We supply contractors who treat small, wet or steep fields that a tractor can't enter. They need a folding four-rotor spraying aircraft that travels on a pickup.

1. It carries 20 litres (20 kg) of spray liquid.
2. Peak thrust is 1,040 N in all. At full mass it hovers for at least 7 minutes and keeps 20% of the charge.
3. It runs on our existing battery pack: 14 cells, 51.8 V, 22 Ah, 6.9 kg. The pack's body is 226 x 92 mm and it stands 290 mm tall over its handle. Its plug faces down from an overhang at the back of its head.
4. It sprays at least 4 L/min at 3 bar into the rotors' downwash. A 30 N knock at a nozzle must not break the spray gear.
5. Ready to fly but without liquid, it weighs 32 kg at most, so that two people can lift it.
6. One person folds it without tools to 1,350 x 750 mm, and 950 mm high. Propeller blades are not counted, since they are strapped down separately.
7. Tank and pack are each changed from above by hand, without tools. Seated, they resist an upward pull equal to their own weight.
8. It survives a full-load landing at 3 g, shared by all its feet.
9. It works in rain and spray mist, and is hosed down every day.
10. We expect 3,000 a year. The airframe, tank and landing gear together should cost no more than 450 dollars a set, with tooling spread over three years. Motors, electronics, pump and pack are outside that sum.

Processes and suppliers are open.

## Design

**What the numbers ask for**

At the limits of the brief the aircraft weighs 32 + 20 = 52 kg, or 510 N. Three cases size the structure:
- One rotor at its peak of 260 N, which bends its arm.
- A landing at 3 g: 1,530 N, or 383 N a foot.
- An upward pull on the seated tank and pack.

**Rotor size comes from the hover time**

Ideal hover power for a 914 mm rotor at 127.5 N is 127.5^1.5 / √(2 × 1.225 × 0.656) = 1,135 W. With 60% overall efficiency, four rotors draw 7.6 kW, or 146 A. The pack's usable 17.6 Ah then lasts 7.2 minutes. A 762 mm rotor would fold smaller, but needs 1.2 times the current and lasts 6.0 minutes. I take 914 mm.

The motors stand 1,750 mm apart across and 1,045 mm along, so neighbouring discs clear by 131 mm. Each propeller sits directly on a 100 rpm/V outrunner, built round a bought stator and magnet ring. A reducer would add mass and wear, and the motor's 5,180 rpm, unloaded at 51.8 V, should allow the 4,000 rpm needed. A nearly empty pack has yet to prove it. Its stator is 24 mm long and should give 12 N m at peak and 6 N m continuously, a fifth more than one of 20 mm.

**Arms that pass over each other**

Arms that fold downward lose at once: the motor is 732 mm from its pivot, and the front pivots are only 586 mm above the ground. So the arms fold level, the rear ones forward and the front ones back.

With all arms at one height, the folded pairs would lie side by side. Their axes would lie at least 51 mm apart, which uses up most or all of the room between a folded width of 660 mm and the 750 mm limit. I set the rear arms 65 mm higher, which leaves 25 mm between crossed tubes. The price is an order of folding: rear spray rods up, rear arms in, then front arms. The rods are let down again afterwards.

**A joint to take 187 N m without rattling**

260 N at 720 mm gives 187 N m at the socket's face. A sprung pawl locks faster, but its clearance grows with wear and shows at the motor. I use a threaded collar that draws the die-cast arm root flat onto an aluminium sleeve. It opens in 5.5 turns of 4 mm, by hand. At its thread relief the PA6-GF30 collar sees about 30 MPa if it carries the whole moment as a plain tube. The thread's notch, a hand's preload, fatigue and creep still have to be added to that sum.

The root swings on a 12 mm steel bush with an M8 bolt. The bush has play in the plastic ears, so the collar seats the joint, not the pivot.

The arm is a 40 mm carbon tube with a 1.5 mm wall. Where it leaves the root it sees 169 N m / 1,683 mm³ = 100 MPa. Aluminium (6061-T6 yields at about 240 MPa) would bear that too, but adds about 150 g an arm; the carbon lay-up's limit must come from its supplier.

**A body with a large hole in it**

The tank stands in the middle, so that balance hardly shifts as it empties. The pack stands behind it, pump and electronics ahead. The tank's well leaves only about 41 mm of body at each side, and all the bending between front and rear arms passes there.

Carbon plates with milled joints would be stiff, but their material and machine time recur with every set. Over 9,000 sets a 90,000 dollar mould adds 10 dollars each. The 450 dollar aim therefore decides for a moulded PA6-GF30 ring with 3.4 mm walls. Nylon alone is too soft in those narrow sides, so each holds an extruded 6063 box beam, 55 mm high. A moulded deck at each end closes the ring and clamps the arm sleeves.

The beams also carry the leads to the tail. Rubber grommets keep the cables off their edges.

**Rotor, shaft and blades**

Two 6001 bearings carry a 12 mm shaft. The lower one takes the lift, and a wave spring preloads the pair. Drive torque goes from the magnets through the die-cast bell straight into the hub, so the shaft carries no drive torque.

Blades are moulded PA6-GF30 and fold on steel sleeves. At 4,000 rpm I estimate 3.1 kN of pull per blade, which is about 17 MPa beside the hole in its 40 mm eye. That needs a spin test.

**Liquid**

The tank is blow-moulded HDPE, since a hollow shape with a handle's eye suits no core. Its floor slopes to a trough, whose outlet has a filter bowl and a self-closing coupling. Eight 015 nozzles give about 0.6 L/min each at 3 bar, 4.8 L/min in all. That is 24 W of hydraulic power from a 60 W diaphragm pump.

The nozzles hang in pairs centred 115 mm inboard of the motors, inside the discs. A silicone boot above each rod folds when something strikes the rod.

**Legs and skids**

Legs are 20 x 1.5 mm 6061 tube, splayed 15° to skids 570 mm apart. Below the crossbar a foot's 383 N acts at 44.6 mm: 17.1 N m, or 46 MPa. The skids, of the same tube, work harder. The ground pushes on foam sleeves centred 171 mm from the legs, which gives 65 N m, or 175 MPa. Moulded tees join the tubes. Pegs in cross holes keep the through tubes from slipping, so nothing is welded.

**Leads and water**

Two 25 mm² leads run from the pack's floating socket to a distribution board in the sealed front bay. Each motor's leads lie in waves inside its arm and pay out as it folds. The hoses have bows or loops for the same movement. Motor controllers are potted, in gasketed trays with drains. The body's floor cells drain too.

**Building and servicing it**

Leads go into the beams first, then the beams into the ring. The board, electronics, sleeves and decks follow, then pump and landing gear. Each motor pod is built aside and slid onto its arm. Shells, pack and tank close the job. A motor comes off by six screws and unplugs from its controller as it lifts. One turn latch frees both tank and pack.

**Check against the brief**

1. 20 litres: the tank should hold about 22 to the neck. To be tested.
2. Thrust: likely missed, and to be tested. The 10 N m of a 20 mm stator at 4,000 rpm is 4.2 kW, which gives 260 N only at 79% rotor efficiency; at 70% it gives 240 N, or 960 N in all. At 70%, 260 N takes 10 × 79/70 = 11.3 N m, which the 24 mm stators should give. But that lifts the pack's peak current by 13%, from the planned 360 A to 407 A, or 102 A a motor. The pack's socket and the board's terminals bear only 400 A and each motor's plug 90 A, so these must be stronger too, and the pack tested at 407 A. Until then the controllers hold each motor to 90 A, and so the thrust to about 960 N. Hover: 8.0 minutes estimated at 48.3 kg. To be tested.
3. Pack: fit not shown. Its well of 227 x 93 mm leaves 0.5 mm a side, and the guide ribs in the pack's grooves 0.3 mm, which moulding tolerances can use up, so these have to be set against the real pack.
4. Flow: the nozzles pass 4.8 L/min, but the pump isn't proven to give it at 3 bar. Its 8 L/min and 5 bar together would take 67 W, so its curve must be checked, with the hoses' losses. Knock: to be tested.
5. Mass: likely met, by an estimate of 26.1 kg against 32 kg. The decks, beams and cast roots may bring it to 28.3 kg. The pieces' masses have yet to be added up.
6. Folded size: met with the spray rods let down, about 1,190 x 660 mm and 860 mm high, within 1,350 x 750 mm and 950 mm.
7. Changing by hand: met for the pack, provided that it fits (point 3). The tank lifts out upward too, but its hose must first be unplugged underneath, so "from above" is missed there. The hose must leave by a suction tube and coupling at the tank's top instead; the pump's priming then needs a test. Hold-down: to be tested, since prying puts about 1 kN on the latch's screw.
8. Landing: to be tested. Shared by all feet, it puts 175 MPa on the skids and 46 MPa on the legs, or up to 180 MPa if the tees pass on the skids' bending. 6061-T6 bears that below its yield of 240 MPa, but the tees' grip is unproven. A 3 g landing on one skid alone would bend that skid.
9. Water: to be tested.
10. Cost: not costed; quotes for pieces and moulds must be summed against 450 dollars. Moulded body, cast roots, blown tank and sawn tubes serve it.

Weak spots, all still open:
- At 70% rotor efficiency, hover at 52 kg needs 11.3 × 127.5/260 = 5.5 N m a motor. A 20 mm stator would bear only 5 N m continuously; the 24 mm one should bear 6 N m, which leaves 0.5 N m. An overheated motor drops the aircraft, so a heat run at 52 kg must show that this is enough.
- Only an O-ring's drag keeps a tight collar from loosening, and no sensor reports it. The pilot must check all four. A loose one can let its arm fold in flight, so each needs a sprung catch that can drop in only when the collar is tight, and holds it there, and a switch that keeps the motors from starting until the catch is in. In flight the switch may only warn, never stop a motor.
- I expect the frame to twist at about 8 Hz, so the flight controller's tuning needs a test, and the decks must be stiffened if tuning can't cope.
- The front rotors' blades can't simply swing forward when folded. Their lower edges come at about 683 mm, and the covers over the rear sockets reach about 691 mm. They must be strapped pointing back, and that strap laid out.

Open points, not yet in the model that follows:
- Collar catches with their switches: no release without them. A catch must find its notch wherever a worn collar comes tight.
- Stronger plugs, socket and terminals: no release without them. It must be settled which 102 A plug passes the tube clamp's slot, and what the pack's own plug bears.
- The tank's top outlet: holds up the tank's mould, not the first flights. The hose's way from there down to the pump has to be laid out.
- The strap for the folded blades: needed before the aircraft travels, not for the first flights.

design.py (build123d, millimetres) builds the pieces and their assembly, and ends with product, the parts list, where each made piece names the folder of its shop programs. Part 1 of 5:

FILE: design.py
"""Folding 20-litre crop-spraying quadcopter: +y is the nose, +x the right side."""

import math
from functools import cache
from itertools import combinations

from build123d import *


DRAFT, FINE_DRAFT, DIE_DRAFT, LEAD_IN = 1.0, 0.6, 2.0, 0.6
SHUT_OFF = 3.0  # the lean of an edge along which a mould's halves shut on each other
BLEND, RIB_BLEND, THIN_BLEND = 1.6, 0.8, 1.1  # inside corners of mouldings: between walls, at the roots of ribs and bosses, and in thin walls
UP, DOWN = (0, 0, 1), (0, 0, -1)
CUT = Mode.SUBTRACT

# Arms: rotor centre, height of the tube, angle ahead of abeam
MOTOR_X = 875
FRONT_Y, FRONT_Z, FRONT_SWEEP = 510, 586, 22
REAR_Y, REAR_Z, REAR_SWEEP = -535, 651, -25
ARM_REACH, ARM_D, ARM_WALL, ARM_SEAT, ARM_PAST_MOTOR = 720, 40, 1.5, 23, 22

# Fold joint, from the socket's face: x along the arm, y to the side that it folds to
SOCKET_LEN, SOCKET_FOLD_SIDE, SOCKET_FAR_SIDE, SOCKET_HALF, SOCKET_GAP = 76, 38, 33, 34, 0.4
SOCKET_RIBS = (-25, -42, -60)
SOCKET_SCREWS = [(-12, -28.3), (-60, -28.3), (-60, 31.5)]
SOCKET_INSERTS, SOCKET_DRAINS = [(-42, 22), (-42, -22)], [(x, y) for x in (-12, -34, -51, -68) for y in (10, -10)]
PIVOT, PIVOT_SEAT, PIVOT_EYE, PIVOT_WASHER = (-12, 29), 26, 20, (8.4, 16, 1.6)
PIVOT_BUSH, BUSH_CHAMFER, PIVOT_PLAY = (8.1, 12, 2 * PIVOT_SEAT), 0.3, 0.03  # bore, diameter, length; its chamfer; its play in the root's reamed eye
RING_EAR_PLAY, DECK_EAR_PLAY, EAR_LEAD_IN = 0.3, 0.7, 0.4  # the body's ear locates the bush; the deck's takes up the two mouldings' shrinkage
WINDOW_LEN, WINDOW_HALF, TONGUE_HALF, TONGUE_BACK = 39, 12.8, 12.5, 8
SLEEVE_D, SLEEVE_BORE, SLEEVE_IN, SLEEVE_SLOT, SLEEVE_SLOT_R, SLEEVE_PEG, SLEEVE_PEGS = 47, 41, 72, 24, 7, 14, SOCKET_RIBS[::2]
LOCK_D, LOCK_PITCH, LOCK_LEN, LOCK_RELIEF = 54, 4, 20, (22, 27)  # stub trapezoidal thread 54 x 4
LOCK_ROOTS, LOCK_TIP, LOCK_FLANK, LOCK_RING, LOCK_GROOVE = (50.8, 54.3), 1.6, 15, (44, 2), (58, 2.65)
ROOT_D, ROOT_WAIST, ROOT_SHOULDER, ROOT_NECK, ROOT_END, ROOT_BORE = 51, 46, 51, 45, 70, ARM_D + 0.15
RIVET_AT, RIVET_HOLE = 36, 4.1
COLLAR_D, COLLAR_BORE, COLLAR_START, COLLAR_END, COLLAR_RIBS = 60, 51.3, 1, 72, 12
FOLDED_X, FOLDS, LOCK_TURNS = 246, (110.4, 110.4, 116.2, 116.2), 5.5
CLIP_Y, CLIP_RISE, CLIP_WIDE, CLIP_FOOT, CLIP_SCREWS = 118, 52, 20, (5, -44), (-9, -23, -37)
CLIP_RIB, CLIP_RIB_LINE, CLIP_BLEND = 3, [(8, CLIP_FOOT[1]), (15, -8), (24, 14)], 3  # a rib along each edge of the foot runs up into the stalk
NUT_PLATE = (10, 38, 3)  # behind each rear clip
CLIP_JAW, CLIP_TAPER, CLIP_MOUTH, CLIP_OPENS = 3, 1.1, 61, 5.6  # a jaw is thicker by the taper at its root
HOSE_CLIP_AT, HOSE_DROP, HOSE_CLIP_SCREW, HOSE_CLIP_CHEEKS = -437, 28, 36.5, (-6.8, 2.8)

# Propulsion pod, from the crossing of the tube's and the motor's axes
CLAMP_HALF, CLAMP_D, CLAMP_TOP, CLAMP_FLANGE, CLAMP_LUG = 47, 47, 23, (32, 4), 37
CLAMP_SCREWS, CLAMP_SCREW_Z, CLAMP_CHEEKS, CLAMP_SLIT = (-36, -12, 12), -30, (-6, 8), 2
CLAMP_LAND, CLAMP_KEYS, CLAMP_GROOVES, CLAMP_GROOVE = (24, 7), (-8, 12), (-24, 28), (3, 1)
CABLE_SLOT, POD_PLUG = (33, 20, 22, 6), (32, 7)  # centre, length, width, corner; the plug's place and lower end
POD_X, POD_HALF, TRAY_TOP, DIE_WALL = (-96, 50), 26, 43, 2.4
POD_SCREWS = [(x, y) for x in (38, -38, -82) for y in (27.5, -27.5)]
LID_TOP, LID_BOSS_TOP, HOOD_X, HOOD_TOP, HOOD_SLOPE = 46, 50, -72, 58, 42
POD_GASKET, POD_GASKET_ROOM, POD_GASKET_WIDE, POD_STOP_Y = 2, 1.3, 3.4, 26.4  # foam, squeezed 35% when the lid meets the stops on the tray's columns
TRAY_RIM, POD_DRAINS, POD_DRAIN = TRAY_TOP - POD_GASKET_ROOM, [(-90.3, y) for y in (13, -13)], 3
ESC_X, ESC_HALF, ESC_FLOOR, ESC_TOP, ESC_PLAY = (-88, 44), 20.5, CLAMP_TOP + DIE_WALL, 39, 0.3
PHASE_X, PHASE_PITCH, PHASE_PIN, PHASE_PIN_END = -45, 8.5, 5, 29  # the stator's three pins plug into the controller as the lid goes on
PHASE_NECK, PHASE_SLOT, PHASE_GROMMET = 7.4, 10, (6.9, 13, 1.5, 1.2)  # across the plug's neck and the lid's slot; the grommet's bore, flange, its thickness and room
BEARING_D, BEARING_W, SHAFT_D, BEARING_Z, TOWER_BORE = 28, 8, 12, (46, 68), 24  # 6001-2RS
BEARING_SEATS = (27.98, 28.01)  # the lower ring is pressed into N7 and takes the thrust; the upper one slides in H7 on a wave spring
WAVE_SPRING, WAVE_ROOM, WAVE_LEDGE = (22, 27.6, 0.3), 2, 21  # bore, diameter, strip; its fitted height; the bore of the ledge under it
STATOR_D, STATOR_BORE, STATOR_Z, STATOR_SLOTS, MAGNETS = 96, 70, (55, 79), 36, 42
BASE_RIBS, BASE_DRAIN = 4, 4  # each cell inside the stator's seat drains through its floor
BASE_DRAINS = [(x, y) for x in (8, -8) for y in (28.5, -28.5)]  # outboard of the tray and its gasket
BELL_D, YOKE_BORE, YOKE_Z, BELL_TOP, BELL_LUGS, BELL_BORE = 110, 104, (51, 84), 91, 18, 11.97
TOWER_TOP, WAVE_Z = BEARING_Z[1] + BEARING_W, BEARING_Z[1] - WAVE_ROOM
SHAFT_HEAD, SHAFT_TAP = (16, 3), (5, 11, 14)
SHAFT_WASHER = (5.3, 15, 2)  # DIN 7349 M5: it spans from the screw's head to the bearing's inner ring
BEARING_SPACER = (12.2, 16, BEARING_Z[1] - BEARING_Z[0] - BEARING_W)  # bore, diameter, length
HUB_SCREWS = [(x, y) for x in (11, -11) for y in (16, -16)]
HUB_EAR, HUB_HIGH, HUB_BOSS, HUB_PLATE, BLADE_BOLT, BLADE_ROOT, BLADE_WASHER = 5, 14, 21, (24, 4), 32, (40, 6.8), (13, 24, 2.5)
BLADE_SLEEVE, SLEEVE_SUNK, SLEEVE_PILOT, SPRING_GAP = (6.2, 12), 3, (8, 3), 0.7  # bore and diameter; depth in the hub; its step in the plate; room of a wave washer
BLADE_SPRING = (13, 24, 0.25)  # bore, diameter, strip: a light wave washer, which sets the hinge's friction
BLADE_BOLT_FLANGE = (13.6, 1.2)  # ISO 7380-2 M6
BLADE_Z = BELL_TOP + HUB_HIGH + BLADE_WASHER[2] + BLADE_ROOT[1] / 2
HUB_PLATE_Z = BLADE_Z + BLADE_ROOT[1] / 2 + BLADE_WASHER[2] + SPRING_GAP
# Blade sections from its bolt: station, leading edge, trailing edge, pitch angle, thickness
BLADE = [(8, 17, -17, 0, 6.5), (28, 16, -17.5, 4, 6.5), (50, 15, -20, 12, 6.3), (80, 17, -31, 17, 5.6), (110, 19, -43, 18, 5.0), (140, 19, -46, 17, 4.6),
         (190, 18, -41, 15, 4.3), (245, 16, -35, 13, 3.9), (300, 14, -29, 12, 3.4), (350, 11, -24, 11, 2.9), (390, 8, -20, 10, 2.4), (413, 4, -17, 9, 1.9), (425, -2, -13, 9, 1.5)]
BLADE_EDGES, BLADE_HEEL, ROTOR_ANGLES, BLADE_SWING = (1.2, 0.8), -19.6, (86, 92, 90, 90), (-142.1, 146.7)
LAMP_HIGH, LAMP_TAB, LAMP_BOARD, LAMP_BOARD_Z, LAMP_SCREWS = 19, (4.5, -32), 32, 8, (11, -11)
LAMP_BOARD_T, LAMP_LEAD, LENS_RING = 1.6, 7, (12, 15, 0.8)

# Spray rod, from its swivel: x along the arm, y outward
ROD_AT, ROD_LUG, ROD_LUG_ANGLE, ROD_SPLAY, ROD_SWING = -115, 45, -32, 5, 85
ROD_CLAMP_HALF, KNUCKLE_R, ROD_CLAMP_CHEEKS, ROD_CLAMP_SCREWS = 13, 9, (-7, 6.2), [(-28, 6.5), (-28, -6.5)]
SWIVEL_HALF, SWIVEL_WIDE, SWIVEL_FLOOR, SWIVEL_SEAT, SPIGOT_LEN = 22, 12, -13, 17, 16
ROD_D, ROD_WALL, ROD_Z, BOOT_D, BOOT_WALL, BOOT_LEN, BOOT_SCREWS = 16, 1.5, (-140, -35), 22, 3.5, 38, (-21, -43)
ROD_LUG_WINDOWS = [(25, 43, side * 1.9, side * 10.2) for side in (1, -1)]
FORK_TOP, FORK_SCREW, FORK_HALF, NOZZLE_X, NOZZLE_EYE = -103, -112, 7, 100, (-184, -168)
FORK_ARM = [(0, -136), (28, -141), (90, -169), (96, -169), (96, -182), (36, -158), (30, -160), (0, -160)]
FORK_ARCH, HOSE_EYE, NOZZLE_RIBS = 3, (8.6, 12.4, 4), 8  # the rise of the arms' arcs; bore, diameter and height of the eye that holds the feed hose
NOZZLE_STEM, NOZZLE_FLATS, NOZZLE_RING, NOZZLE_RING_ROOM = 6, 7, (3.5, 2), 1.6  # the stem past the eye, and its flats, which aim the fan; the O-ring on its end, squeezed 20%
FORK_TEE_Z, FORK_TEE_SEAT, TEE_LUG, NOZZLE_LEN, NOZZLE_CAP, NOZZLE_INLET = -142, 11, 10, 58, (24, 23), (-11, 0, 29)

# Landing gear
SKID_X, SKID_Z, SKID_LEN, LEG_Y, LEG_SPLAY, CROSSBAR_Z = 285, 22.5, 780, 124, 15, 189
LEG_D, CROSSBAR_D, TUBE_WALL, FOAM_D, FOAM_LEN, FOAM_FROM = 20, 18, 1.5, 45, 200, 195
TEE_WALL, TEE_HALF, TEE_BRANCH, TEE_SCREW, TEE_GAP, TEE_LUGS = 3, 21, 48, 40, 0.4, (6, 10)
TEE_PEG = 5  # the holes in skids and legs that the pegs of the tees stand in
LEG_SOCKET_LEN, LEG_FLANGE, LEG_LUG_HALF = 62, (18, 25, 4), 4.8
LEG_FLANGE_SCREWS = [(x, y) for x in (9, -9) for y in (19, -19)]
LEG_CLAMP_SCREWS = [(17, -30), (17, -48)]
RADAR, RADAR_EAR, RADAR_RISE, SADDLE_X, SADDLE_SCREW = (58, 68, 22), 4, 21, 34, 14
BRACKET_T, BRACKET_HALF, BRACKET_Z, BRACKET_REACH, BRACKET_HOLES = 2, 41, (-33, 24), 49, 28

# Body ring: right halves of its plans, and the lean of each wall
WALL, RIB, FLOOR_Z, DECK_FLOOR_Z, TAIL_FLOOR_Z, SIDE_X = 3.4, 2.0, 552, 617, 577, 163
SEAT_Z, PLAN_Z, FORE_DECK_Z, DECK_Z, TOWER_D, TOWER_CORE = 613, 640, FRONT_Z + SOCKET_HALF, REAR_Z + SOCKET_HALF, 12, 7
FORE_PLAN = [((0, -205), 31), ((SIDE_X, -205), 1), ((SIDE_X, 190), 1), ((149, 252), 8), ((104, 300), 14), ((0, 338), 0)]
DECK_PLAN = [((0, -291), 2), ((66, -291), 2), ((161, -253), 1), ((161, -110), 1), ((0, -110), 0)]
WING_PLAN = [((135, -255), 1), ((205, -265), 1), ((209.5, -251), 1), ((150, -215), 1), ((135, -215), 1)]
TAIL_PLAN = [((0, -329), 15), ((59, -314), 11), ((67, -290), 2), ((67, -232), 2), ((0, -232), 0)]
RIM_LINE = [(-360, DECK_Z), (-83, DECK_Z), (-76, SEAT_Z), (106, SEAT_Z), (110, 638), (140, 638), (172, 621), (258, 621), (312, 699), (380, 712)]
TAIL_PANEL = (103, 672, 19, 0.8)  # middle, top, half width, depth
TANK_WELL = [(0, -82), (122, -82), (122, 71), (97, 100.6), (0, 102.6)]
BATTERY_WELL = [(0, -179.5), (113.5, -179.5), (113.5, -86.5), (0, -86.5)]
GUIDE_Z, GUIDE_RIB, GUIDE_PLAY = (640, 682), 3, 0.3  # ribs that run in the pack's grooves
BAY_X, BAY_Y, BAY_WALL, BAY_TOP, BAY_NOTCH = 88, (140, 272), 2.6, FORE_DECK_Z - 1.4, (152, 238, 582)
BAY_SCREWS = [(side * x, y) for x, y in ((50, 132), (96, 144), (96, 266), (52, 280)) for side in (1, -1)]
FORE_SHELL_SCREWS = [(151, 131, 638), (-151, 131, 638), (48, 298, 701), (-48, 298, 701)]
TAIL_SHELL_SCREWS = [(46, -308), (-46, -308)]
BULKHEAD_Y = -228  # a rib from one rear socket to the other
FLOOR_PORT, LEG_PORT = (106, 170), (147, -163)  # cable ways
DRAINS = [(0, 113), (44, 113), (106, 220), (106, 250), (32, 295), (122, -143), (0, -186), (35, -186), (76, -186), (34, -246), (116, -250)]  # one in each cell of the floor
PUMP_AT, PUMP_FEET = (0, 245), [(x, y) for x in (36, -36) for y in (38, -38)]
METER_AT, CAMERA_AT, BEACON_AT, SOCKET_AT = (20, 166), (0, 300), (0, -266), (0, -213)
METER_EAR, CAMERA_EAR, BEACON_EAR, SOCKET_EAR = 24, 20, 32, 54
SIDE_TEE = (145, 44)
BODY_TEES = [((62, 128), 0), (SIDE_TEE, -90), ((-SIDE_TEE[0], SIDE_TEE[1]), 90)]
TAIL_GUIDE, HOSE_BOW_Y = (119, -216), -266  # a rear hose bows back behind its last guide, and straightens as its arm folds
HOSE_GUIDES = [((SIDE_TEE[0], -SIDE_TEE[1]), -90), ((-SIDE_TEE[0], -SIDE_TEE[1]), 90), (TAIL_GUIDE, 90), ((-TAIL_GUIDE[0], TAIL_GUIDE[1]), -90)]

# A deck at each end joins two socket caps and closes the ring to a box; an aluminium box beam in each side joins the two ends
FORE_DECK = [(0, 112), (158.4, 112), (158.4, 200), (141, 247), (101, 289), (56, 306), (0, 306)]
REAR_DECK = [(0, -270), (100, -270), (158, -250), (176, -238), (159.6, -200), (159.6, -88), (117.2, -88), (117.2, -183.2), (0, -183.2)]
DECK_RIB, DECK_SCREWS, DECK_PORT = 12, [(side * x, y) for x, y in ((54, -194), (100, -194), (100, -234)) for side in (1, -1)], (106, 230)
BEAM_HALF, BEAM_HIGH, BEAM_END, BEAM_FLANGE, BEAM_WEBS = 15, 55, 149, 3.2, (1.6, 3)
BEAM_SCREWS, BEAM_DRAIN, BEAM_TOP = [(x, y) for x in (-8, 3) for y in (119, 143)], (-2, 131), FLOOR_Z + WALL + BEAM_HIGH
CUP = (-16.4, 11.6, 110.5, 151.5)
# A rubber grommet lines each mouth of the beams and grips each lead in its web
GROMMET_DEEP, GROMMET_WEB, GROMMET_FLANGE, GROMMET_WALLS, GROMMET_GRIP, GROMMET_DRAIN = 16, 3, 2, (2, 3), 0.2, (8, 2.5)
PACK_LANES, MOTOR_LANES, SIGNAL_LANES = [(0, 2), (0, -9)], [(5.5, 10), (-5.5, 10)], [(x, 17) for x in (-6, 0, 6)]  # outward and upward from the grommet's middle
SOCKET_BOSS, SOCKET_EAR_T, SOCKET_FLOAT = 8.2, 4, 1
# The battery socket's screw terminals and data plug lie under the rear shell's hump, and their leads come up behind the deck
SHELF_HALF, SHELF_TOP, STUD_Y, STUD_D, STUD_TOP, BLOCK_HALF, BLOCK_TOP = 33, 693, -45, 15, 697, 10, 706
SOCKET_LUG_REACH, SOCKET_LUG_DROP, DATA_PLUG, DATA_Z, LEAD_NOTCH = 19, 19, (13, 7, 12), 698, (62, 640)
# One turn latch on the right side holds the pack and the tank down
LATCH_AT, LEDGE_Z, LATCH_R, LATCH_T, LATCH_SPAN, LATCH_TURN = (133, -99), 723, 36, 4, (66, 195), 180
LATCH_Z, LATCH_POST, LATCH_PEG, LATCH_SPRING_FREE = LEDGE_Z + 0.3, 18, (221, 245), 1.0

# Shells: corners of the right half
SHELL_WALL = 2.2
SHELL_SLOT, WELL_PLAY, WELL_WALL = 1, 1.5, 1.8  # a far screw's hole is longer by the slot, to take up shrinkage; room round its head
FORE_SHELL = [(167, 60, 600), (164, 60, 670), (164, 110, 672), (167, 186, 621), (168, 186, 600), (153, 256, 600), (152, 256, 621), (110, 316, 701),
              (0, 359, 709), (98, 176, 749), (0, 184, 758), (98, 60, 767), (0, 60, 776), (112, 320, 600), (0, 363, 600)]
REAR_SHELL = [(165, -60, 685), (165, -253, 685), (66, -292, 685), (134, -60, 703), (136, -232, 716), (58, -272, 719)]
REAR_HUMP = [(70, -225, 685), (68, -291, 685), (60, -315, 685), (0, -330, 685), (59, -240, 735), (53, -298, 733), (0, -310, 734)]
BATTERY_OPENING, NOSE_OPENING, TAIL_RECESS = (119, -186), (64, -243), (31, 701, 4)
SCOOP_CREASE, SCOOP_LEDGE = [(149, 213, 653), (139, 137, 702)], [(146, 188, 637), (140, 137, 673), (165, 110, 668)]

# Tank: corners of the right half
TANK_WALL, TANK_BOTTOM = 2.7, 286
TANK_LEG = [((0, -80), 1.2), ((93, -78), 1), ((120, -52), 0.5), ((120, 70), 1), ((96, 98), 1.2), ((0, 100), 0)]  # tapers, to pass its well when it bulges
TANK_TROUGH, TROUGH_SLOPE, TANK_LEDGE = (-24, 32), 0.3, (102, -60, 8)
TANK_HEAD = [(163, -68, 613), (163, 100, 613), (150, -72, 613), (0, -75, 610), (0, 105, 610), (150, 102, 613), (163, -68, 682), (163, 100, 672),
             (102, -74, 768), (0, -76, 771), (83, -42, 796), (0, -44, 799), (83, 90, 793), (0, 92, 799), (100, 164, 768), (0, 178, 784), (102, 168, 746), (0, 180, 758)]
TANK_PANEL, PANEL_DEEP = [(88, 693), (-54, 700), (-64, 762), (-44, 782), (38, 786), (126, 760)], 8
TANK_GRIP, GRIP_DEEP = [(38, 646), (-26, 652), (-40, 664), (-36, 674), (46, 668), (52, 655)], 3
TANK_VALLEY, VALLEY_Z, VALLEY_SPREAD = (-16, 8), 790, 18  # runs across the top, under the handle
HANDLE_Y, HANDLE_TOP, HANDLE_HALF, HANDLE_BAR = (-76, 48), 848, 12, 22
NECK_AT, NECK_TILT, NECK_D, NECK_PITCH, NECK_BEAD, NECK_FOOT = (0, 125, 841), 15, 100, 7, 1.8, (106, -36, -75)
NECK_FLANK, NECK_THREAD_Z, CAP_BORE, CAP_GROOVE, CAP_RELIEF = 25, -19, 100.7, (104.2, 2, 0.35), -6  # root, tip and lift of the cap's groove
CAP_CHAMFER = (CAP_GROOVE[0] - CAP_BORE) / 2 + 0.1  # both ends of the cap's thread are chamfered to below its root
CAP_D, CAP_WALL, CAP_SKIRTS, CAP_SEAL = 119, 2.5, (17, 28), 1.5
OUTLET_AT, OUTLET_D = (-62, 4), 30

# Battery and avionics
BATTERY_HALF, BATTERY_Y, BATTERY_Z, BATTERY_PLUG_Z = 113, (-179, -87), (476, 761), 718
BATTERY_GROOVES, BATTERY_GROOVE = [sum(BATTERY_Y) / 2 + y for y in (-20, 20)], (9, 5)  # half width, depth
BATTERY_PANEL, BATTERY_SEAM = (92, 1.5), (704, 0.8)  # half width and depth; height and width
TERMINAL_X, TERMINAL_HALF, TERMINAL_Z, SHROUD, SHROUD_Z, SIGNAL_PINS = 22, (1.5, 9), (697, 714), (36, 14), 694, range(-10, 11, 5)
BOARD, BOARD_Y, BOARD_Z, BOARD_T = (170, 126), 206, 570, 3.2
STACK_POSTS, POST_HIGH = [(x, y) for x in (44, -44) for y in (52, -52)], 35
PLATE, PLATE_T, PLATE_SLOT = (100, 116), 1.5, (40, 8, 14)
PLUG_X, PLUG_Y, PLUG_PITCH, PLUG_HIGH = 62, (18, -5), 11, 33  # XT90, from the board's middle
LEAD_POLES, LEAD_BLOCK, LUG_T = [(58, -46), (58, -26)], (15, 12), 3  # plus and minus side by side
PACK_Z, POWER_Z, SIGNAL_Z, SEAL_SMALL, SEAL_X, SEAL_T, SEAL_SQUEEZE = 590.5, 602, 612, range(160, 231, 10), BAY_X - 2, 5, 0.13
BAY_COVER_HIGH, BREATHER_AT, BREATHER_HOLE = 51, (0, 170), 4  # the barometer breathes here
BAY_COVER_HOLE = 4.8  # ISO 273 coarse for M4
MAST_AT, MAST_HIGH, DOME = (-26, 31), 58, (54, 104)  # the compass stands clear of the heavy currents
ANTENNA_POST, ANTENNA_NOTCH = (12, 50), 206
LINK_ANTENNA, LINK_X, LINK_Z = (12, 56, 1), 24, (662, 648)  # upright, inside the nose and the tail


def tan(degrees):
    return math.tan(math.radians(degrees))


def polar(r, degrees, about=(0, 0)):
    return about[0] + r * math.cos(math.radians(degrees)), about[1] + r * math.sin(math.radians(degrees))


def both_sides(half):
    """A closed plan from its right half, which starts and ends on the middle line."""
    return half + [(-x, y) for x, y in half[-2:0:-1]]


def oblong(x0, x1, y0, y1):
    return [(x0, y0), (x1, y0), (x1, y1), (x0, y1)]


def fan(r, start, end):
    """An outline that covers a sector of radius r."""
    return [(0, 0)] + [polar(1.5 * r, start + (end - start) * k / 3) for k in range(4)]


def peg(at, way, d, length, draft=0.0):
    """A boss, pin or hole that starts with diameter d and narrows by its draft."""
    place = Plane(at, z_dir=way)
    return Solid.make_cone(d / 2, d / 2 - length * tan(draft), length, place) if draft else Solid.make_cylinder(d / 2, length, place)


def lead_in(at, way, d):
    """The chamfer at the mouth of a bore."""
    return peg(at, way, d + 2 * LEAD_IN, 2, 45)


def pad(outline, z0, z1, draft=DRAFT, r=0.0, on=Plane.XY):
    """An outline at z0 with corners of radius r, drawn to z1; it narrows by its draft."""
    with BuildSketch(on.offset(z0)) as plan:
        clockwise = sum(a[0] * b[1] - a[1] * b[0] for a, b in zip(outline, outline[1:] + outline[:1])) < 0
        Polygon(*(outline[::-1] if clockwise else outline), align=None)
        if r:
            fillet(plan.vertices(), r)
    with BuildPart() as block:
        extrude(plan.sketch, amount=z1 - z0, taper=draft)
    return block.part


def split_pad(outline, half, draft=DRAFT, r=0.0, on=Plane.XY):
    """A pad to both sides of a parting plane."""
    return pad(outline, 0, half, draft, r, on) + pad(outline, 0, -half, draft, r, on)


def turned(profile, on=Plane.XY):
    """A profile of (radius, height), revolved."""
    with BuildPart() as body:
        with BuildSketch(Plane.XZ):
            Polygon(*profile, align=None)
        revolve(axis=Axis.Z)
    return body.part.moved(on.location)


def facets(corners, flat=1.6):
    """The planes (normal, distance) round a convex body, from the corners of its right half; corners within 'flat' of a plane share it."""
    points = [Vector(side * x, y, z) for x, y, z in corners for side in ((1, -1) if x else (1,))]
    found = []
    for a, b, c in combinations(points, 3):
        span = (b - a).cross(c - a)
        for normal in (span.normalized(), -span.normalized()) if span.length > 200 else ():
            if normal.X > -1e-9 and all(normal.dot(p - a) < flat for p in points):
                found.append((-round(span.length), len(found), normal, normal.dot(a), {k for k, p in enumerate(points) if normal.dot(p - a) > -flat}))
    planes = []
    for _, _, normal, distance, touched in sorted(found):
        if not any(touched <= others for _, _, others in planes):
            planes.append((normal, distance, touched))
    return mirrored([plane[:2] for plane in planes])


def mirrored(planes):
    return planes + [(Vector(-n.X, n.Y, n.Z), d) for n, d in planes if abs(n.X) > 1e-6]


def leaning(plan, z, closed=False):
    """The planes of walls that pass through a plan at height z and lean outward as they rise."""
    planes = []
    for (a, lean), (b, _) in zip(plan, plan[1:] + plan[:closed]):
        normal = (Vector(b[1] - a[1], a[0] - b[0], 0).normalized() + Vector(0, 0, -tan(lean))).normalized()
        planes.append((normal, normal.dot(Vector(*a, z))))
    return planes if closed else mirrored(planes)


def on_wall(plane, x, z, inset=0.0):
    """A place on a leaning wall, with z out of the wall and y up it."""
    normal, distance = plane
    return Plane((x, (distance - inset - normal.X * x - normal.Z * z) / normal.Y, z), x_dir=Vector(UP).cross(normal), z_dir=normal)


def level(z, way):
    return [(Vector(0, 0, way), way * z)]


def faceted(planes, inset=0.0, blend=0.0):
    """A block cut by planes, each moved in by inset, with blended edges."""
    block = Solid.make_box(1000, 1200, 1200, Plane((-500, -600, -100)))
    for normal, distance in planes:
        block = block.split(Plane(normal * (distance - inset - blend), z_dir=normal), Keep.BOTTOM) or block
    return block.solid().offset_3d([], blend) if blend else block.solid()


def corners_of(shape, hollow=1):
    """The edges at which a shape's faces meet in a hollow corner, or with -1 in a proud one."""
    sides = {}
    for face in shape.faces():
        for edge in face.edges():
            sides.setdefault(edge, []).append((face.normal_at(edge @ 0.5), edge % 0.5))
    return ShapeList(edge for edge, ((a, along), *others) in sides.items() for b, _ in others if hollow * b.cross(a).dot(along) > 0.3)


def rounded(room, r):
    """A room with its corners rounded, as the inside corners of the piece that it is cut from."""
    return room.fillet(r, corners_of(room, -1))


def sketch_of(outline, inset=0.0, r=0.0):
    with BuildSketch() as plan:
        Polygon(*outline, align=None)
        if inset:
            offset(amount=-inset, kind=Kind.INTERSECTION)
        if r:
            fillet(plan.vertices(), r)
    return plan.sketch


def arm_place(side, y, z, sweep):
    return Pos(side * MOTOR_X, y, z) * Rot(0, 0, sweep if side > 0 else 180 - sweep)


# Name, place of the pod, hand: +1 folds and spins as the front left arm does, -1 is its mirror image
ARMS = [("front left", arm_place(-1, FRONT_Y, FRONT_Z, FRONT_SWEEP), 1), ("front right", arm_place(1, FRONT_Y, FRONT_Z, FRONT_SWEEP), -1),
        ("rear left", arm_place(-1, REAR_Y, REAR_Z, REAR_SWEEP), -1), ("rear right", arm_place(1, REAR_Y, REAR_Z, REAR_SWEEP), 1)]
PODS, HANDS = [place for _, place, _ in ARMS], [hand for _, _, hand in ARMS]
SOCKETS = [pod * Pos(-ARM_REACH, 0, 0) for pod in PODS]
ROOTS = [socket * Rot(0 if hand > 0 else 180, 0, 0) for socket, hand in zip(SOCKETS, HANDS)]
HUBS = [pod * Rot(0, 0, angle) for pod, angle in zip(PODS, ROTOR_ANGLES)]
ROD_SIDES = [pod * Pos(ROD_AT, 0, 0) * Rot(0, 0, 180 if hand > 0 else 0) for pod, hand in zip(PODS, HANDS)]
ROD_CLAMPS = [side * Rot(ROD_LUG_ANGLE, 0, 0) * Plane.YZ.location for side in ROD_SIDES]
RODS = [side * Pos(0, *polar(ROD_LUG, ROD_LUG_ANGLE)) * Rot(ROD_SPLAY, 0, 0) for side in ROD_SIDES]
HOSE_CLIPS = [pod * Pos(HOSE_CLIP_AT, 0, 0) * Rot(-90, 0, 0) * Plane.YZ.location for pod in PODS]
NECK = Pos(NECK_AT) * Rot(-NECK_TILT, 0, 0)


def leg_x(z):
    return SKID_X - (z - SKID_Z) * tan(LEG_SPLAY)


def side_x(z):
    return SIDE_X + (z - PLAN_Z) * tan(DRAFT)


LEG_LEN = (FLOOR_Z - SKID_Z) / math.cos(math.radians(LEG_SPLAY)) - LEG_D / 2
CROSSBAR_DOWN = (FLOOR_Z - CROSSBAR_Z) / math.cos(math.radians(LEG_SPLAY))
CROSSBAR_HALF = round(leg_x(CROSSBAR_Z)) - 13
LEG_TOPS = [Rot(0, 0, turn) * Pos(leg_x(FLOOR_Z), y, FLOOR_Z) for turn in (0, 180) for y in (LEG_Y, -LEG_Y)]
LEGS = [top * Rot(0, -LEG_SPLAY, 0) for top in LEG_TOPS]
BEAMS = [Rot(0, 0, turn) * Pos(leg_x(FLOOR_Z), 0, FLOOR_Z + WALL) for turn in (0, 180)]
CLIP_REACH = FOLDED_X - SIDE_X
# The front clips reach up for the rear arms, the rear clips down for the front arms
ARM_CLIPS = [Rot(0, 0, 0 if side > 0 else 180) * Pos(side_x(z), side * end * CLIP_Y, z) * Rot(0, DRAFT, 0) * Rot(90 * end, 0, 0)
             for end, z in ((1, REAR_Z - CLIP_RISE + CLIP_REACH * tan(DRAFT)), (-1, FRONT_Z + CLIP_RISE + CLIP_REACH * tan(DRAFT))) for side in (-1, 1)]


def spot(place, *point):
    return (place * Pos(*point)).position


def way(place, *direction):
    return spot(place, *direction) - place.position


# ---------------------------------------------------------------- body


def socket_plan(inset=0.0):
    return oblong(-SOCKET_LEN + inset, -inset, -SOCKET_FAR_SIDE + inset, SOCKET_FOLD_SIDE - inset)


def pivot_hole(play):
    """The cored hole of an ear, from the foot of its lead-in."""
    return peg((*PIVOT, PIVOT_SEAT - EAR_LEAD_IN), DOWN, PIVOT_BUSH[1] + play, PIVOT_SEAT - EAR_LEAD_IN, -FINE_DRAFT)


def tongue_window():
    return pad(oblong(-WINDOW_LEN, 5, 10, 50), WINDOW_HALF, -1, -SHUT_OFF)


def socket_screw_holes():
    return [peg((x, y, 0), DOWN, 5.9, SOCKET_HALF, FINE_DRAFT) for x, y in SOCKET_SCREWS]


def sleeve_pegs():
    top = SOCKET_HALF - WALL + 1
    return [peg((x, 0, top), DOWN, SLEEVE_PEG - 0.1, top - SLEEVE_BORE / 2, FINE_DRAFT) for x in SLEEVE_PEGS]


@cache
def socket_cells():
    """The rooms between a cradle's ribs, rounded in all their corners."""
    step_wall = oblong(PIVOT[0] - 11 - WALL, 8, PIVOT[1] - 11 - WALL, SOCKET_FOLD_SIDE + 8)
    inner_top = SOCKET_HALF - WALL
    with BuildPart() as room:
        add(pad(socket_plan(WALL), 0, inner_top, r=2))
        add(pad(step_wall, SOCKET_HALF, PIVOT_SEAT - WALL, r=7), mode=CUT)
        for x in SOCKET_RIBS:
            add(pad(oblong(x - 1.5, x + 1.5, -50, 50), inner_top + 1, -1, FINE_DRAFT), mode=CUT)
        add(pad(oblong(-90, 10, -1.5, 1.5), inner_top + 1, 15, FINE_DRAFT), mode=CUT)
        add([peg((x, y, inner_top + 1), DOWN, 10, inner_top + 2, FINE_DRAFT) for x, y in SOCKET_SCREWS], mode=CUT)
        add([peg((*PIVOT, inner_top + 1), DOWN, 19, inner_top + 2, FINE_DRAFT), pad(oblong(PIVOT[0], 0, PIVOT[1], SOCKET_FOLD_SIDE), inner_top + 1, -1)] + sleeve_pegs(), mode=CUT)
    return [cell.fillet(THIN_BLEND, corners_of(cell, -1).filter_by(lambda edge: edge.center().Z > SOCKET_GAP)) for cell in room.solids()]


@cache
def half_socket(play):
    """One half of the ribbed cradle for a lock sleeve, with the window for the arm's tongue and one ear of the pivot."""
    step, inner_top = oblong(PIVOT[0] - 11, 8, PIVOT[1] - 11, SOCKET_FOLD_SIDE + 8), SOCKET_HALF - WALL
    with BuildPart() as half:
        add(pad(socket_plan(), SOCKET_GAP, SOCKET_HALF, r=4))
        fillet(half.edges().group_by(Axis.Z)[-1], 2)
        add(pad(step, SOCKET_HALF + 1, PIVOT_SEAT, r=4), mode=CUT)
        fillet(corners_of(half.part), RIB_BLEND)
        add(socket_cells(), mode=CUT)
        add(peg((1, 0, 0), (-1, 0, 0), SLEEVE_D, SLEEVE_IN + 1.2), mode=CUT)
        add(peg((1, 0, 0), (-1, 0, 0), SLEEVE_BORE - 4, SOCKET_LEN + 2), mode=CUT)
        add(tongue_window(), mode=CUT)
        add(sleeve_pegs())
        add([pivot_hole(play), peg((*PIVOT, PIVOT_SEAT), DOWN, PIVOT_BUSH[1] + play + 2 * EAR_LEAD_IN, 2, 45)], mode=CUT)
        add([peg((x, 0, 0), UP, SLEEVE_PEG - 5.6, inner_top, FINE_DRAFT) for x in SLEEVE_PEGS], mode=CUT)
    return half.part


def at_sockets(shape):
    """A shape drawn for one hand of socket, at all four."""
    other = shape.mirror(Plane.XZ)
    return [(shape if hand > 0 else other).moved(socket) for socket, hand in zip(SOCKETS, HANDS)]


@cache
def tub(inset=0.0, blend=0.0):
    """The body ring's outer form, before its rim is cut."""
    wing = faceted(leaning(WING_PLAN, DECK_Z, closed=True) + level(DECK_FLOOR_Z, -1) + level(760, 1), inset, blend)
    with BuildPart() as form:
        for plan, z, floor in ((FORE_PLAN, PLAN_Z, FLOOR_Z), (DECK_PLAN, DECK_Z, DECK_FLOOR_Z), (TAIL_PLAN, DECK_Z, TAIL_FLOOR_Z)):
            add(faceted(leaning(plan, z) + level(floor, -1) + level(760, 1), inset, blend))
        add([wing, wing.mirror(Plane.YZ)])
    return form.part


def sloping_floor(x, z):
    """Two planes that rise outward from the middle by the draft: the tank's undersides, and its seat."""
    normal = Vector(tan(DRAFT), 0, -1).normalized()
    return mirrored([(normal, normal.dot(Vector(x, 0, z)))])


def above_rim():
    seat = faceted(sloping_floor(SIDE_X, SEAT_Z) + leaning([((0, -76), 5), ((170, -76), 0), ((170, 106), 5), ((0, 106), 0)], SEAT_Z) + level(SEAT_Z + 1, 1))
    return pad(RIM_LINE + [(RIM_LINE[-1][0], 900), (RIM_LINE[0][0], 900)], -300, 300, 0, on=Plane.YZ) + seat


def above_sockets():
    """The room for the socket caps."""
    return at_sockets(pad(oblong(-SOCKET_LEN - SOCKET_GAP, 30, -SOCKET_FAR_SIDE - SOCKET_GAP, SOCKET_FOLD_SIDE + SOCKET_GAP), -SOCKET_GAP, 120, -SHUT_OFF))


def wells(grow=0.0):
    """The openings for tank and battery, which widen downward."""
    return [faceted(leaning([(p, -FINE_DRAFT) for p in plan], z) + level(500, -1) + level(DECK_Z + 8, 1), -grow, BLEND + grow) for plan, z in ((TANK_WELL, SEAT_Z), (BATTERY_WELL, DECK_Z))]


def floor_z(y):
    return FLOOR_Z if y > -LEG_Y else DECK_FLOOR_Z


def lug_at(fitting):
    at, turn = fitting
    return polar(TEE_LUG, turn - 90, at)


def underside_screws():
    """Places of the screws that go up into the floor's bosses: x, y, height of the floor, pilot hole."""
    return ([(PUMP_AT[0] + x, PUMP_AT[1] + y, FLOOR_Z, 3.4) for x, y in PUMP_FEET]
            + [(at[0] + side * ear, at[1], z, 2.4) for at, ear, z in ((METER_AT, METER_EAR, FLOOR_Z), (CAMERA_AT, CAMERA_EAR, FLOOR_Z), (BEACON_AT, BEACON_EAR, TAIL_FLOOR_Z)) for side in (1, -1)]
            + [(*lug_at(fitting), floor_z(fitting[0][1]), 2.4) for fitting in BODY_TEES[:1] + HOSE_GUIDES[2:]])


def floor_holes():
    """Ways for the screws that go up into the beams, for cables, and for water."""
    holes = [(tuple(spot(top, x, y, 0))[:2], 4.5) for top in LEG_TOPS for x, y in LEG_FLANGE_SCREWS] + [(lug_at(fitting), 3.4) for fitting in BODY_TEES[1:] + HOSE_GUIDES[:2]]
    holes += [((side * x, y), d) for places, d in (([FLOOR_PORT], 16), ([LEG_PORT], 10), (DRAINS, 5)) for x, y in places for side in ((1, -1) if x else (1,))]
    top = lambda y: FLOOR_Z + 7 if y > -BEAM_END else DECK_FLOOR_Z + WALL + 1
    return [peg((x, y, FLOOR_Z), UP, d, top(y) - FLOOR_Z) for (x, y), d in holes] + [peg((*BEACON_AT, TAIL_FLOOR_Z), UP, 8, WALL + 1, DRAFT)]


def rib(a, b, z0, z1, thick=RIB):
    """A rib from a to b that is so thick at its crest."""
    a, b = Vector(*a), Vector(*b)
    half = thick / 2 + abs(z1 - z0) * tan(FINE_DRAFT)
    return pad(oblong(0, (b - a).length, -half, half), z0, z1, FINE_DRAFT, on=Plane(a, x_dir=b - a, z_dir=UP))


def boss(x, y, z0, z1, d):
    """A boss that is d across at its free end."""
    return peg((x, y, z0), UP if z1 > z0 else DOWN, d + 2 * abs(z1 - z0) * tan(FINE_DRAFT), abs(z1 - z0), FINE_DRAFT)


def rooted(feature, z, way=1, r=RIB_BLEND):
    """What stands on a plate at z, or with -1 hangs from it, with a fillet round its root."""
    with BuildPart() as rib:
        add([pad(oblong(-400, 400, -400, 400), z, z - 5 * way, 0), feature])
        fillet(corners_of(rib.part).filter_by_position(Axis.Z, z - 0.01, z + 0.01), r)
        split(bisect_by=Plane.XY.offset(z), keep=Keep.TOP if way > 0 else Keep.BOTTOM)
    return rib.part


def tower_core(x, y, z, deep, d=TOWER_CORE):
    """Hollows a tall boss from below, up to the floor of its screw's hole."""
    return peg((x, y, z - deep - 2.6), DOWN, d, 150, -FINE_DRAFT)


def towers():
    """The bosses that carry the decks: x, y, top, depth and diameter of the screw's hole."""
    return [(*p, FORE_DECK_Z - WALL, 7, 5) for p in BAY_SCREWS] + [(*p, DECK_Z - WALL, 14, 3.4) for p in DECK_SCREWS]


def clip_holes(length):
    return [peg(spot(clip, 0, y, 0) - (math.copysign(WALL + 0.5, clip.position.X), 0, 0), (clip.position.X, 0, 0), 4.5, length) for clip in ARM_CLIPS for y in CLIP_SCREWS]


def battery_guides():
    """A rib at each flank of each of the pack's grooves, with a lead-in."""
    (half, deep), (low, high) = BATTERY_GROOVE, GUIDE_Z
    flanks = [(y + side * (half - GUIDE_PLAY), y + side * (half - GUIDE_PLAY - GUIDE_RIB)) for y in BATTERY_GROOVES for side in (1, -1)]
    plans = [oblong(side * (BATTERY_HALF - deep + GUIDE_PLAY), side * (BATTERY_HALF + 2.5), *flank) for flank in flanks for side in (1, -1)]
    return [pad(plan, high, low, FINE_DRAFT) + pad(plan, high, DECK_Z - 0.4, 20) for plan in plans]


def tail_panels():
    x, top, half, deep = TAIL_PANEL
    panel = pad(oblong(-half, half, -70, 0), 0.1, -deep, 30, on=on_wall(leaning(DECK_PLAN, DECK_Z)[1], x, top))
    return [panel, panel.mirror(Plane.YZ)]


def bay_wall():
    """It stands round the avionics, with a notch for each cable seal; each of its towers joins it over its whole width."""
    bay = [(0, BAY_Y[0]), (BAY_X - 4, BAY_Y[0]), (BAY_X, BAY_Y[0] + 4), (BAY_X, BAY_Y[1] - 4), (BAY_X - 4, BAY_Y[1]), (0, BAY_Y[1])]
    low, top = FLOOR_Z + 1, FORE_DECK_Z - WALL
    with BuildPart() as wall:
        add(faceted(leaning([(p, -FINE_DRAFT) for p in bay], BAY_TOP) + level(low, -1) + level(BAY_TOP - BAY_WALL, 1), -BAY_WALL))
        for x, y in BAY_SCREWS:
            with BuildSketch(Plane((x, y, top), x_dir=(-x, 0, 0) if abs(x) > BAY_X else (0, BOARD_Y - y, 0), z_dir=UP)):
                SlotCenterPoint((TOWER_D / 2, 0), (0, 0), TOWER_D)
            extrude(amount=low - top, taper=-FINE_DRAFT)
        add(faceted(leaning([(p, FINE_DRAFT) for p in bay], BAY_TOP) + level(500, -1) + level(700, 1)), mode=CUT)
        add(pad(oblong(-120, 120, BAY_NOTCH[0], BAY_NOTCH[1]), BAY_TOP + 1, BAY_NOTCH[2], 2), mode=CUT)
    return wall.part


def tub_room():
    """The room in the tub, between its walls, ribs and bosses; each of them has a fillet at its root."""
    low, deck = FLOOR_Z + 1, DECK_FLOOR_Z + 1
    cradles = at_sockets(pad(socket_plan(), 2, -SOCKET_HALF - 1, -FINE_DRAFT, 4))
    bulkhead = rib((-150, BULKHEAD_Y), (150, BULKHEAD_Y), deck, 660) - pad(oblong(-LEAD_NOTCH[0], LEAD_NOTCH[0], -240, -220), LEAD_NOTCH[1], 661, -30)
    walls = [bay_wall(), bulkhead, *cradles[:2]] + [boss(x, y, low, DECK_Z - WALL, TOWER_D) for x, y in DECK_SCREWS]
    ribs = [rib((x, 100), (x, BAY_Y[0] - 1), low, 600) for x in (-72, -22, 22, 72)]
    ribs += [rib((x, BAY_Y[1] + 1), (x, 350), low, 600) for x in (-72, 0, 72)]
    ribs += [rib((side * (BAY_X + 1), y), (side * 170, y), low, 572) for side in (1, -1) for y in (200, 234)]
    ribs += [rib((-BAY_X - 1, y), (BAY_X + 1, y), low, 560) for y in (184, 228)]
    ribs += [rib((x, end), (x, -181), deck - 16, 637) for x, end in ((-18, BULKHEAD_Y), (18, BULKHEAD_Y), (-100, -300), (100, -300))]
    ribs += [rib((x, y), (x, -181), deck - 16, 672) for x, y in DECK_SCREWS[:4]]
    posts = [boss(x, y, z + 1, z + 14, 2.4 * pilot) for x, y, z, pilot in underside_screws()]
    posts += [boss(x, BOARD_Y + y, low, BOARD_Z, 8.5) for x, y in STACK_POSTS]
    posts += [boss(x, y, TAIL_FLOOR_Z + 1, DECK_Z, 8.5) for x, y in TAIL_SHELL_SCREWS]
    room = tub(WALL, BLEND)
    for features, r in ((wells(3), BLEND), (walls, THIN_BLEND), (ribs + posts + cradles[2:], RIB_BLEND)):
        room = rounded(room.cut(*features), r)
    return room

def make_body_ring():
    socket_drains = [peg((x, y, -SOCKET_HALF), UP, 3, WALL + 1) for x, y in SOCKET_DRAINS]
    with BuildPart() as ring:
        add(tub())
        fillet(corners_of(ring.part), BLEND)
        add(tub_room(), mode=CUT)
        add(above_rim(), mode=CUT)
        add(wells(), mode=CUT)
        add(battery_guides())
        add(above_sockets(), mode=CUT)
        add(at_sockets(pad(socket_plan(WALL / 2), 0, -SOCKET_HALF - 1)), mode=CUT)
        add(at_sockets(half_socket(RING_EAR_PLAY).mirror(Plane.XY).cut(*socket_screw_holes(), *socket_drains)))
        add(at_sockets(cable_mouth()), mode=CUT)
        add([peg((x, y, z), UP, pilot, 11.5) for x, y, z, pilot in underside_screws()], mode=CUT)
        add(floor_holes() + tail_panels(), mode=CUT)
        add([tower_core(x, y, z, deep) for x, y, z, deep, _ in towers()], mode=CUT)
        add([peg((x, y, z), DOWN, d, deep, FINE_DRAFT * (deep > 7)) for x, y, z, deep, d in towers()], mode=CUT)
        add([peg((x, y, z), DOWN, 4, 7) for x, y, z in insert_places()[4:]], mode=CUT)
        add([peg((x, y, z - 6), DOWN, 3.6, 12 if z == DECK_Z else 8.6, FINE_DRAFT) for x, y, z in insert_places()[4:]], mode=CUT)
        add(clip_holes(WALL + 1), mode=CUT)
    return ring.part


def insert_places():
    return FORE_SHELL_SCREWS + [(x, y, DECK_Z) for x, y in TAIL_SHELL_SCREWS] + [(x, BOARD_Y + y, BOARD_Z) for x, y in STACK_POSTS]


def cable_mouth():
    return peg((-SOCKET_LEN + 2, 0, 0), (-1, 0, 0), SLEEVE_BORE - 4, 10)


def under_deck(plan, z):
    return pad(both_sides(plan), z - WALL, z - SOCKET_HALF - 1, -SHUT_OFF)


def deck(plan, z, arms, inserts, ribs):
    """A plate with its ribs and posts, and the two ribbed caps that clamp its arms' lock sleeves; under the plate their walls lean the other way."""
    cap = half_socket(DECK_EAR_PLAY).cut(*[peg((x, y, 0), UP, 4.1, SOCKET_HALF - WALL, FINE_DRAFT) for x, y in SOCKET_SCREWS])
    skirt = rooted(pad(socket_plan(), SOCKET_GAP, SOCKET_HALF - 1, -FINE_DRAFT, 4), SOCKET_HALF - WALL, -1, BLEND)
    with BuildPart() as plate:
        add([pad(both_sides(plan), z - WALL, z), *ribs])
        fillet(corners_of(plate.part).filter_by(lambda edge: abs(edge.center().Z - z + WALL / 2) > 1), RIB_BLEND)
        add([wall & under_deck(plan, z) for wall in at_sockets(skirt)[arms]])
        add(at_sockets(pad(socket_plan(WALL / 2), 0, SOCKET_HALF - WALL / 2))[arms], mode=CUT)
        add(at_sockets(cap)[arms])
        add(at_sockets(cable_mouth())[arms], mode=CUT)
        add([peg((x, y, z - 1), DOWN, 10.5, 8.6, FINE_DRAFT) for x, y, _ in inserts])
        add([peg(at, DOWN, 5, 7) for at in inserts], mode=CUT)
    return plate.part


def beam_places(places, end):
    """Places on the top of both beams, at their front (1) or rear (-1) end."""
    return [(side * (leg_x(FLOOR_Z) + x), end * y) for side in (1, -1) for x, y in places]


def make_front_deck():
    top, under = FORE_DECK_Z, FORE_DECK_Z - WALL
    ribs = [rib((-half, y), (half, y), under + 1, under - DECK_RIB) for half, y in ((122, 115), (90, 122), (84, 289), (38, 302))]
    posts = [boss(x, y, top - 1, z, TOWER_D - 1) for x, y, z in FORE_SHELL_SCREWS]
    with BuildPart() as fore:
        add(deck(FORE_DECK, top, slice(0, 2), [tuple(ANTENNA.position)], ribs + posts))
        add([boss(x, y, under + 1, BEAM_TOP, 9.6) for x, y in beam_places(BEAM_SCREWS, 1)])
        add(pad(bay_plan(BAY_WALL + 0.8), top + 1, under - 1, -DRAFT, 3), mode=CUT)
        add([tower_core(*p, 7, TOWER_CORE - 1) for p in FORE_SHELL_SCREWS] + [peg(p, DOWN, 4, 7) for p in FORE_SHELL_SCREWS], mode=CUT)
        add([peg((x, y, top), DOWN, 4.5, top - BEAM_TOP, FINE_DRAFT) for x, y in BAY_SCREWS + beam_places(BEAM_SCREWS, 1)], mode=CUT)
        add([peg((side * DECK_PORT[0], DECK_PORT[1], top), DOWN, 8, WALL, DRAFT) for side in (1, -1)], mode=CUT)
    return fore.part


def cups(inset=0.0):
    """The rear deck reaches down to each beam by a cup."""
    (inner, outer, near, far), x = CUP, leg_x(FLOOR_Z)
    return [pad(oblong(side * (x + inner + inset), side * (x + outer - inset), inset - far, -near - inset), BEAM_TOP + inset, DECK_Z - 1 + inset, -DRAFT, 5 - inset) for side in (1, -1)]


def make_rear_deck():
    top, under = DECK_Z, DECK_Z - WALL
    ears = [(SOCKET_AT[0] + x, SOCKET_AT[1]) for x in (SOCKET_EAR, -SOCKET_EAR)]
    spigot_top = LATCH_Z + LATCH_T + SPRING_GAP
    ribs = [rib((-half, y), (half, y), under + 1, under - DECK_RIB) for half, y in ((45, -194), (90, -229), (128, -246), (96, -266))]
    with BuildPart() as rear:
        add(deck(REAR_DECK, top, slice(2, 4), wing_screws(), ribs + [boss(*LATCH_AT, top - 1, LATCH_Z - 2.5, LATCH_POST)]))
        add([rooted(cup, under, -1, BLEND) for cup in cups()])
        add([rounded(room, THIN_BLEND) for room in cups(WALL)], mode=CUT)
        add([boss(x, y, top - 1, z, SOCKET_BOSS) for x, y in ears for z in (top + SOCKET_EAR_T + 0.2, under - 6)])
        add(boss(*LATCH_AT, LATCH_Z - 3, spigot_top, SOCKET_BOSS))
        add((peg((0, 0, LATCH_Z - 2.5), UP, LATCH_POST, 2.5) & pad(fan(LATCH_POST, LATCH_PEG[1] - 360, LATCH_PEG[0] - LATCH_TURN), LATCH_Z - 3, LATCH_Z, 0)).moved(Pos(LATCH_AT)))
        add(peg((*LATCH_AT, LATCH_Z - 6), DOWN, LATCH_POST - 6, 60, -FINE_DRAFT) - boss(*LATCH_AT, LATCH_Z - 5, spigot_top - 13, SOCKET_BOSS), mode=CUT)
        add([peg((x, y, z), DOWN, 3.5, 15, FINE_DRAFT) for x, y, z in [(*LATCH_AT, spigot_top)] + [(*ear, top + SOCKET_EAR_T + 0.2) for ear in ears]], mode=CUT)
        add([peg((x, y, top), DOWN, 4.5, WALL) for x, y in DECK_SCREWS] + [peg((x, y, BEAM_TOP), UP, 4.5, WALL) for x, y in beam_places(BEAM_SCREWS + [BEAM_DRAIN], -1)], mode=CUT)
    return rear.part


def beam_section():
    """Its outer web leans with the body's side."""
    (inner, outer), lean = BEAM_WEBS, lambda z: BEAM_HALF + z * tan(DRAFT)
    low, high = BEAM_FLANGE, BEAM_HIGH - BEAM_FLANGE
    with BuildSketch() as section:
        add(sketch_of([(-BEAM_HALF, 0), (lean(0), 0), (lean(BEAM_HIGH), BEAM_HIGH), (-BEAM_HALF, BEAM_HIGH)], r=2))
        add(sketch_of([(inner - BEAM_HALF, low), (lean(low) - outer, low), (lean(high) - outer, high), (inner - BEAM_HALF, high)], r=0.8), mode=CUT)
    return section.sketch


def beam_holes():
    """Mouth, way in and thread of each hole (none in a drain); both ends are alike, so that one beam serves both sides."""
    clip = [(BEAMS[0].inverse() * ARM_CLIPS[1] * Pos(-WALL, y, 0)).position for y in CLIP_SCREWS]
    holes = [((x, LEG_Y + y, 0), UP, 4) for x, y in LEG_FLANGE_SCREWS] + [((SIDE_TEE[0] - TEE_LUG - leg_x(FLOOR_Z), SIDE_TEE[1], 0), UP, 3)]
    holes += [((*p, BEAM_HIGH), DOWN, 4) for p in BEAM_SCREWS] + [((*BEAM_DRAIN, BEAM_HIGH), DOWN, 0)] + [(tuple(p), (-1, 0, tan(DRAFT)), 4) for p in clip]
    return [((x, end * y, z), heading, d) for (x, y, z), heading, d in holes for end in (1, -1)]


def make_side_beam():
    with BuildPart() as beam:
        extrude(Plane.XZ * beam_section(), amount=BEAM_END, both=True)
        add([peg(at, heading, d or 5, BEAM_FLANGE + 1) for at, heading, d in beam_holes()], mode=CUT)
    return beam.part


GROMMET_X = (BEAM_WEBS[0] - BEAM_WEBS[1] + BEAM_HIGH / 2 * tan(DRAFT)) / 2  # the middle of the beam's hollow
GROMMET_HALF = (BEAM_HALF - BEAM_WEBS[0] + GROMMET_X + GROMMET_GRIP, BEAM_HIGH / 2 - BEAM_FLANGE + GROMMET_GRIP)
GROMMET_LEADS = ((PACK_LANES, 9), (MOTOR_LANES, 5), (SIGNAL_LANES, 3))


def grommet_drain():
    (drain, high), floor = GROMMET_DRAIN, -GROMMET_HALF[1]
    return pad(oblong(-drain / 2, drain / 2, floor - 1, floor + GROMMET_WALLS[1] + high), -GROMMET_DEEP, GROMMET_FLANGE, -SHUT_OFF)


def make_beam_grommet():
    """Its origin is the middle of a beam's mouth, with y up and z out of the beam. The tips of the beam's end screws stand in its two grooves and keep it in."""
    # The fitter slits it from the top through each hole, so that leads lay in with their lugs on; the slits close
    (half_x, half_y), (side_wall, end_wall), screws = GROMMET_HALF, GROMMET_WALLS, BEAM_SCREWS[1][1] - BEAM_END
    with BuildPart() as grommet:
        with BuildSketch():
            RectangleRounded(2 * half_x, 2 * half_y, 1.5)
        extrude(amount=-GROMMET_DEEP)
        chamfer(grommet.edges().group_by(Axis.Z)[0], 1)
        add(pad(oblong(-half_x - 1.2, half_x + 1.2, -half_y - 1, BEAM_HIGH / 2), 0, GROMMET_FLANGE, 0, 1.5))
        with BuildSketch(Plane.XY.offset(GROMMET_FLANGE)):
            RectangleRounded(2 * (half_x - side_wall), 2 * (half_y - end_wall), 3)
        extrude(amount=GROMMET_WEB - GROMMET_DEEP - GROMMET_FLANGE, mode=CUT)
        chamfer(grommet.faces().sort_by(Axis.Z)[-1].inner_wires()[0].edges(), 1)
        for lanes, d in GROMMET_LEADS:
            add([peg((*lane, 0), DOWN, round((1 - SEAL_SQUEEZE) * d, 1), GROMMET_DEEP) for lane in lanes], mode=CUT)
        add([pad(oblong(-BEAM_HALF, BEAM_HALF, end * (half_y - 1.7), end * BEAM_HIGH), screws - 2.5, screws + 2.5, 0) for end in (1, -1)], mode=CUT)
        add(grommet_drain(), mode=CUT)
    return grommet.part


def make_latch():
    """Turns on the rear deck's post; a peg under it stops it shut and open."""
    with BuildPart() as latch:
        add(peg((0, 0, 0), UP, 2 * LATCH_R, LATCH_T, DRAFT) & pad(fan(LATCH_R, *LATCH_SPAN), 0, LATCH_T))
        add(peg((0, 0, 0), UP, LATCH_POST + 4, LATCH_T, DRAFT))
        add(pad(oblong(11, LATCH_R - 2, 1, 4), LATCH_T - 1, LATCH_T + 12, r=1).rotate(Axis.Z, LATCH_SPAN[0]))
        add(ring(SOCKET_BOSS + 1.4, LATCH_POST, 2, -2) & pad(fan(LATCH_POST, *LATCH_PEG), 0, -2, 0))
        add(peg((0, 0, LATCH_T), DOWN, SOCKET_BOSS + 0.3, LATCH_T, -DRAFT), mode=CUT)
    return latch.part


def make_latch_spring():
    with BuildPart() as spring:
        add(ring(*PIVOT_WASHER[:2], LATCH_SPRING_FREE, -LATCH_SPRING_FREE))
    return spring.part


def screw_wells(places, d, wall=0.0, floor=2):
    """The wells through which a shell's screws reach their seats; with a wall and no floor, their outsides."""
    return [peg((x, y, z + floor), UP, BUTTON_HEADS[d][0] + WELL_PLAY + 2 * wall, 80, -DRAFT) for x, y, z in places]


def shell_holes(places, d, datum_y):
    """The two holes at datum_y are round, and place the shell; the far ones are slots that point between those two."""
    with BuildPart() as holes:
        for x, y, z in places:
            with BuildSketch(Plane((x, y, z - 1), x_dir=(x, y - datum_y, 0), z_dir=UP)):
                Circle(d / 2 + 0.25) if y == datum_y else SlotCenterToCenter(SHELL_SLOT, d + 0.5)
            extrude(amount=4)
    return holes.solids()


def tank_clearance():
    """The room through which the tank lifts out."""
    return pad(both_sides([(0, 20), (190, 20), (190, 111), (161, 111), (103, 174), (0, 185)]), 590, 800, FINE_DRAFT)


def antenna_notch():
    return pad(oblong(-175, -150, ANTENNA_NOTCH - 3, ANTENNA_NOTCH + 3), 615, 626, 3)


@cache
def fore_shell_form(inset=0.0):
    planes = [(n, d) for n, d in facets(FORE_SHELL) if n.Z > -0.5]
    (a, b), (p, q, r) = [Vector(c) for c in SCOOP_CREASE], [Vector(c) for c in SCOOP_LEDGE]
    wall, ledge = (b - a).cross(Vector(tan(3), 0, -1)).normalized(), (q - p).cross(r - p).normalized()
    scoop = faceted([(-wall, -wall.dot(a)), (-ledge, -ledge.dot(p))] + level(630, -1), -inset, THIN_BLEND + inset)
    return faceted(planes + level(560, -1), inset, THIN_BLEND if inset == SHELL_WALL else 0).cut(scoop, scoop.mirror(Plane.YZ))


def make_front_shell():
    outsides = screw_wells(FORE_SHELL_SCREWS, 3, WELL_WALL, 0)
    insides = screw_wells(FORE_SHELL_SCREWS, 3) + shell_holes(FORE_SHELL_SCREWS, 3, FORE_SHELL_SCREWS[-1][1])
    with BuildPart() as shell:
        add(fore_shell_form())
        add(fore_shell_form(SHELL_WALL).cut(*outsides), mode=CUT)
        add(above_rim().fuse(*outsides), mode=Mode.INTERSECT)
        add(tank_clearance(), mode=CUT)
        fillet(corners_of(shell.part).filter_by(lambda edge: edge.geom_type != GeomType.LINE or abs(edge.center().X) > SCOOP_CREASE[1][0]), THIN_BLEND)
        add(insides + [antenna_notch()], mode=CUT)
    return shell.part


def wing_screws():
    return [tuple(spot(socket, x, y, SOCKET_HALF)) for socket in SOCKETS[2:] for x, y in SOCKET_INSERTS]
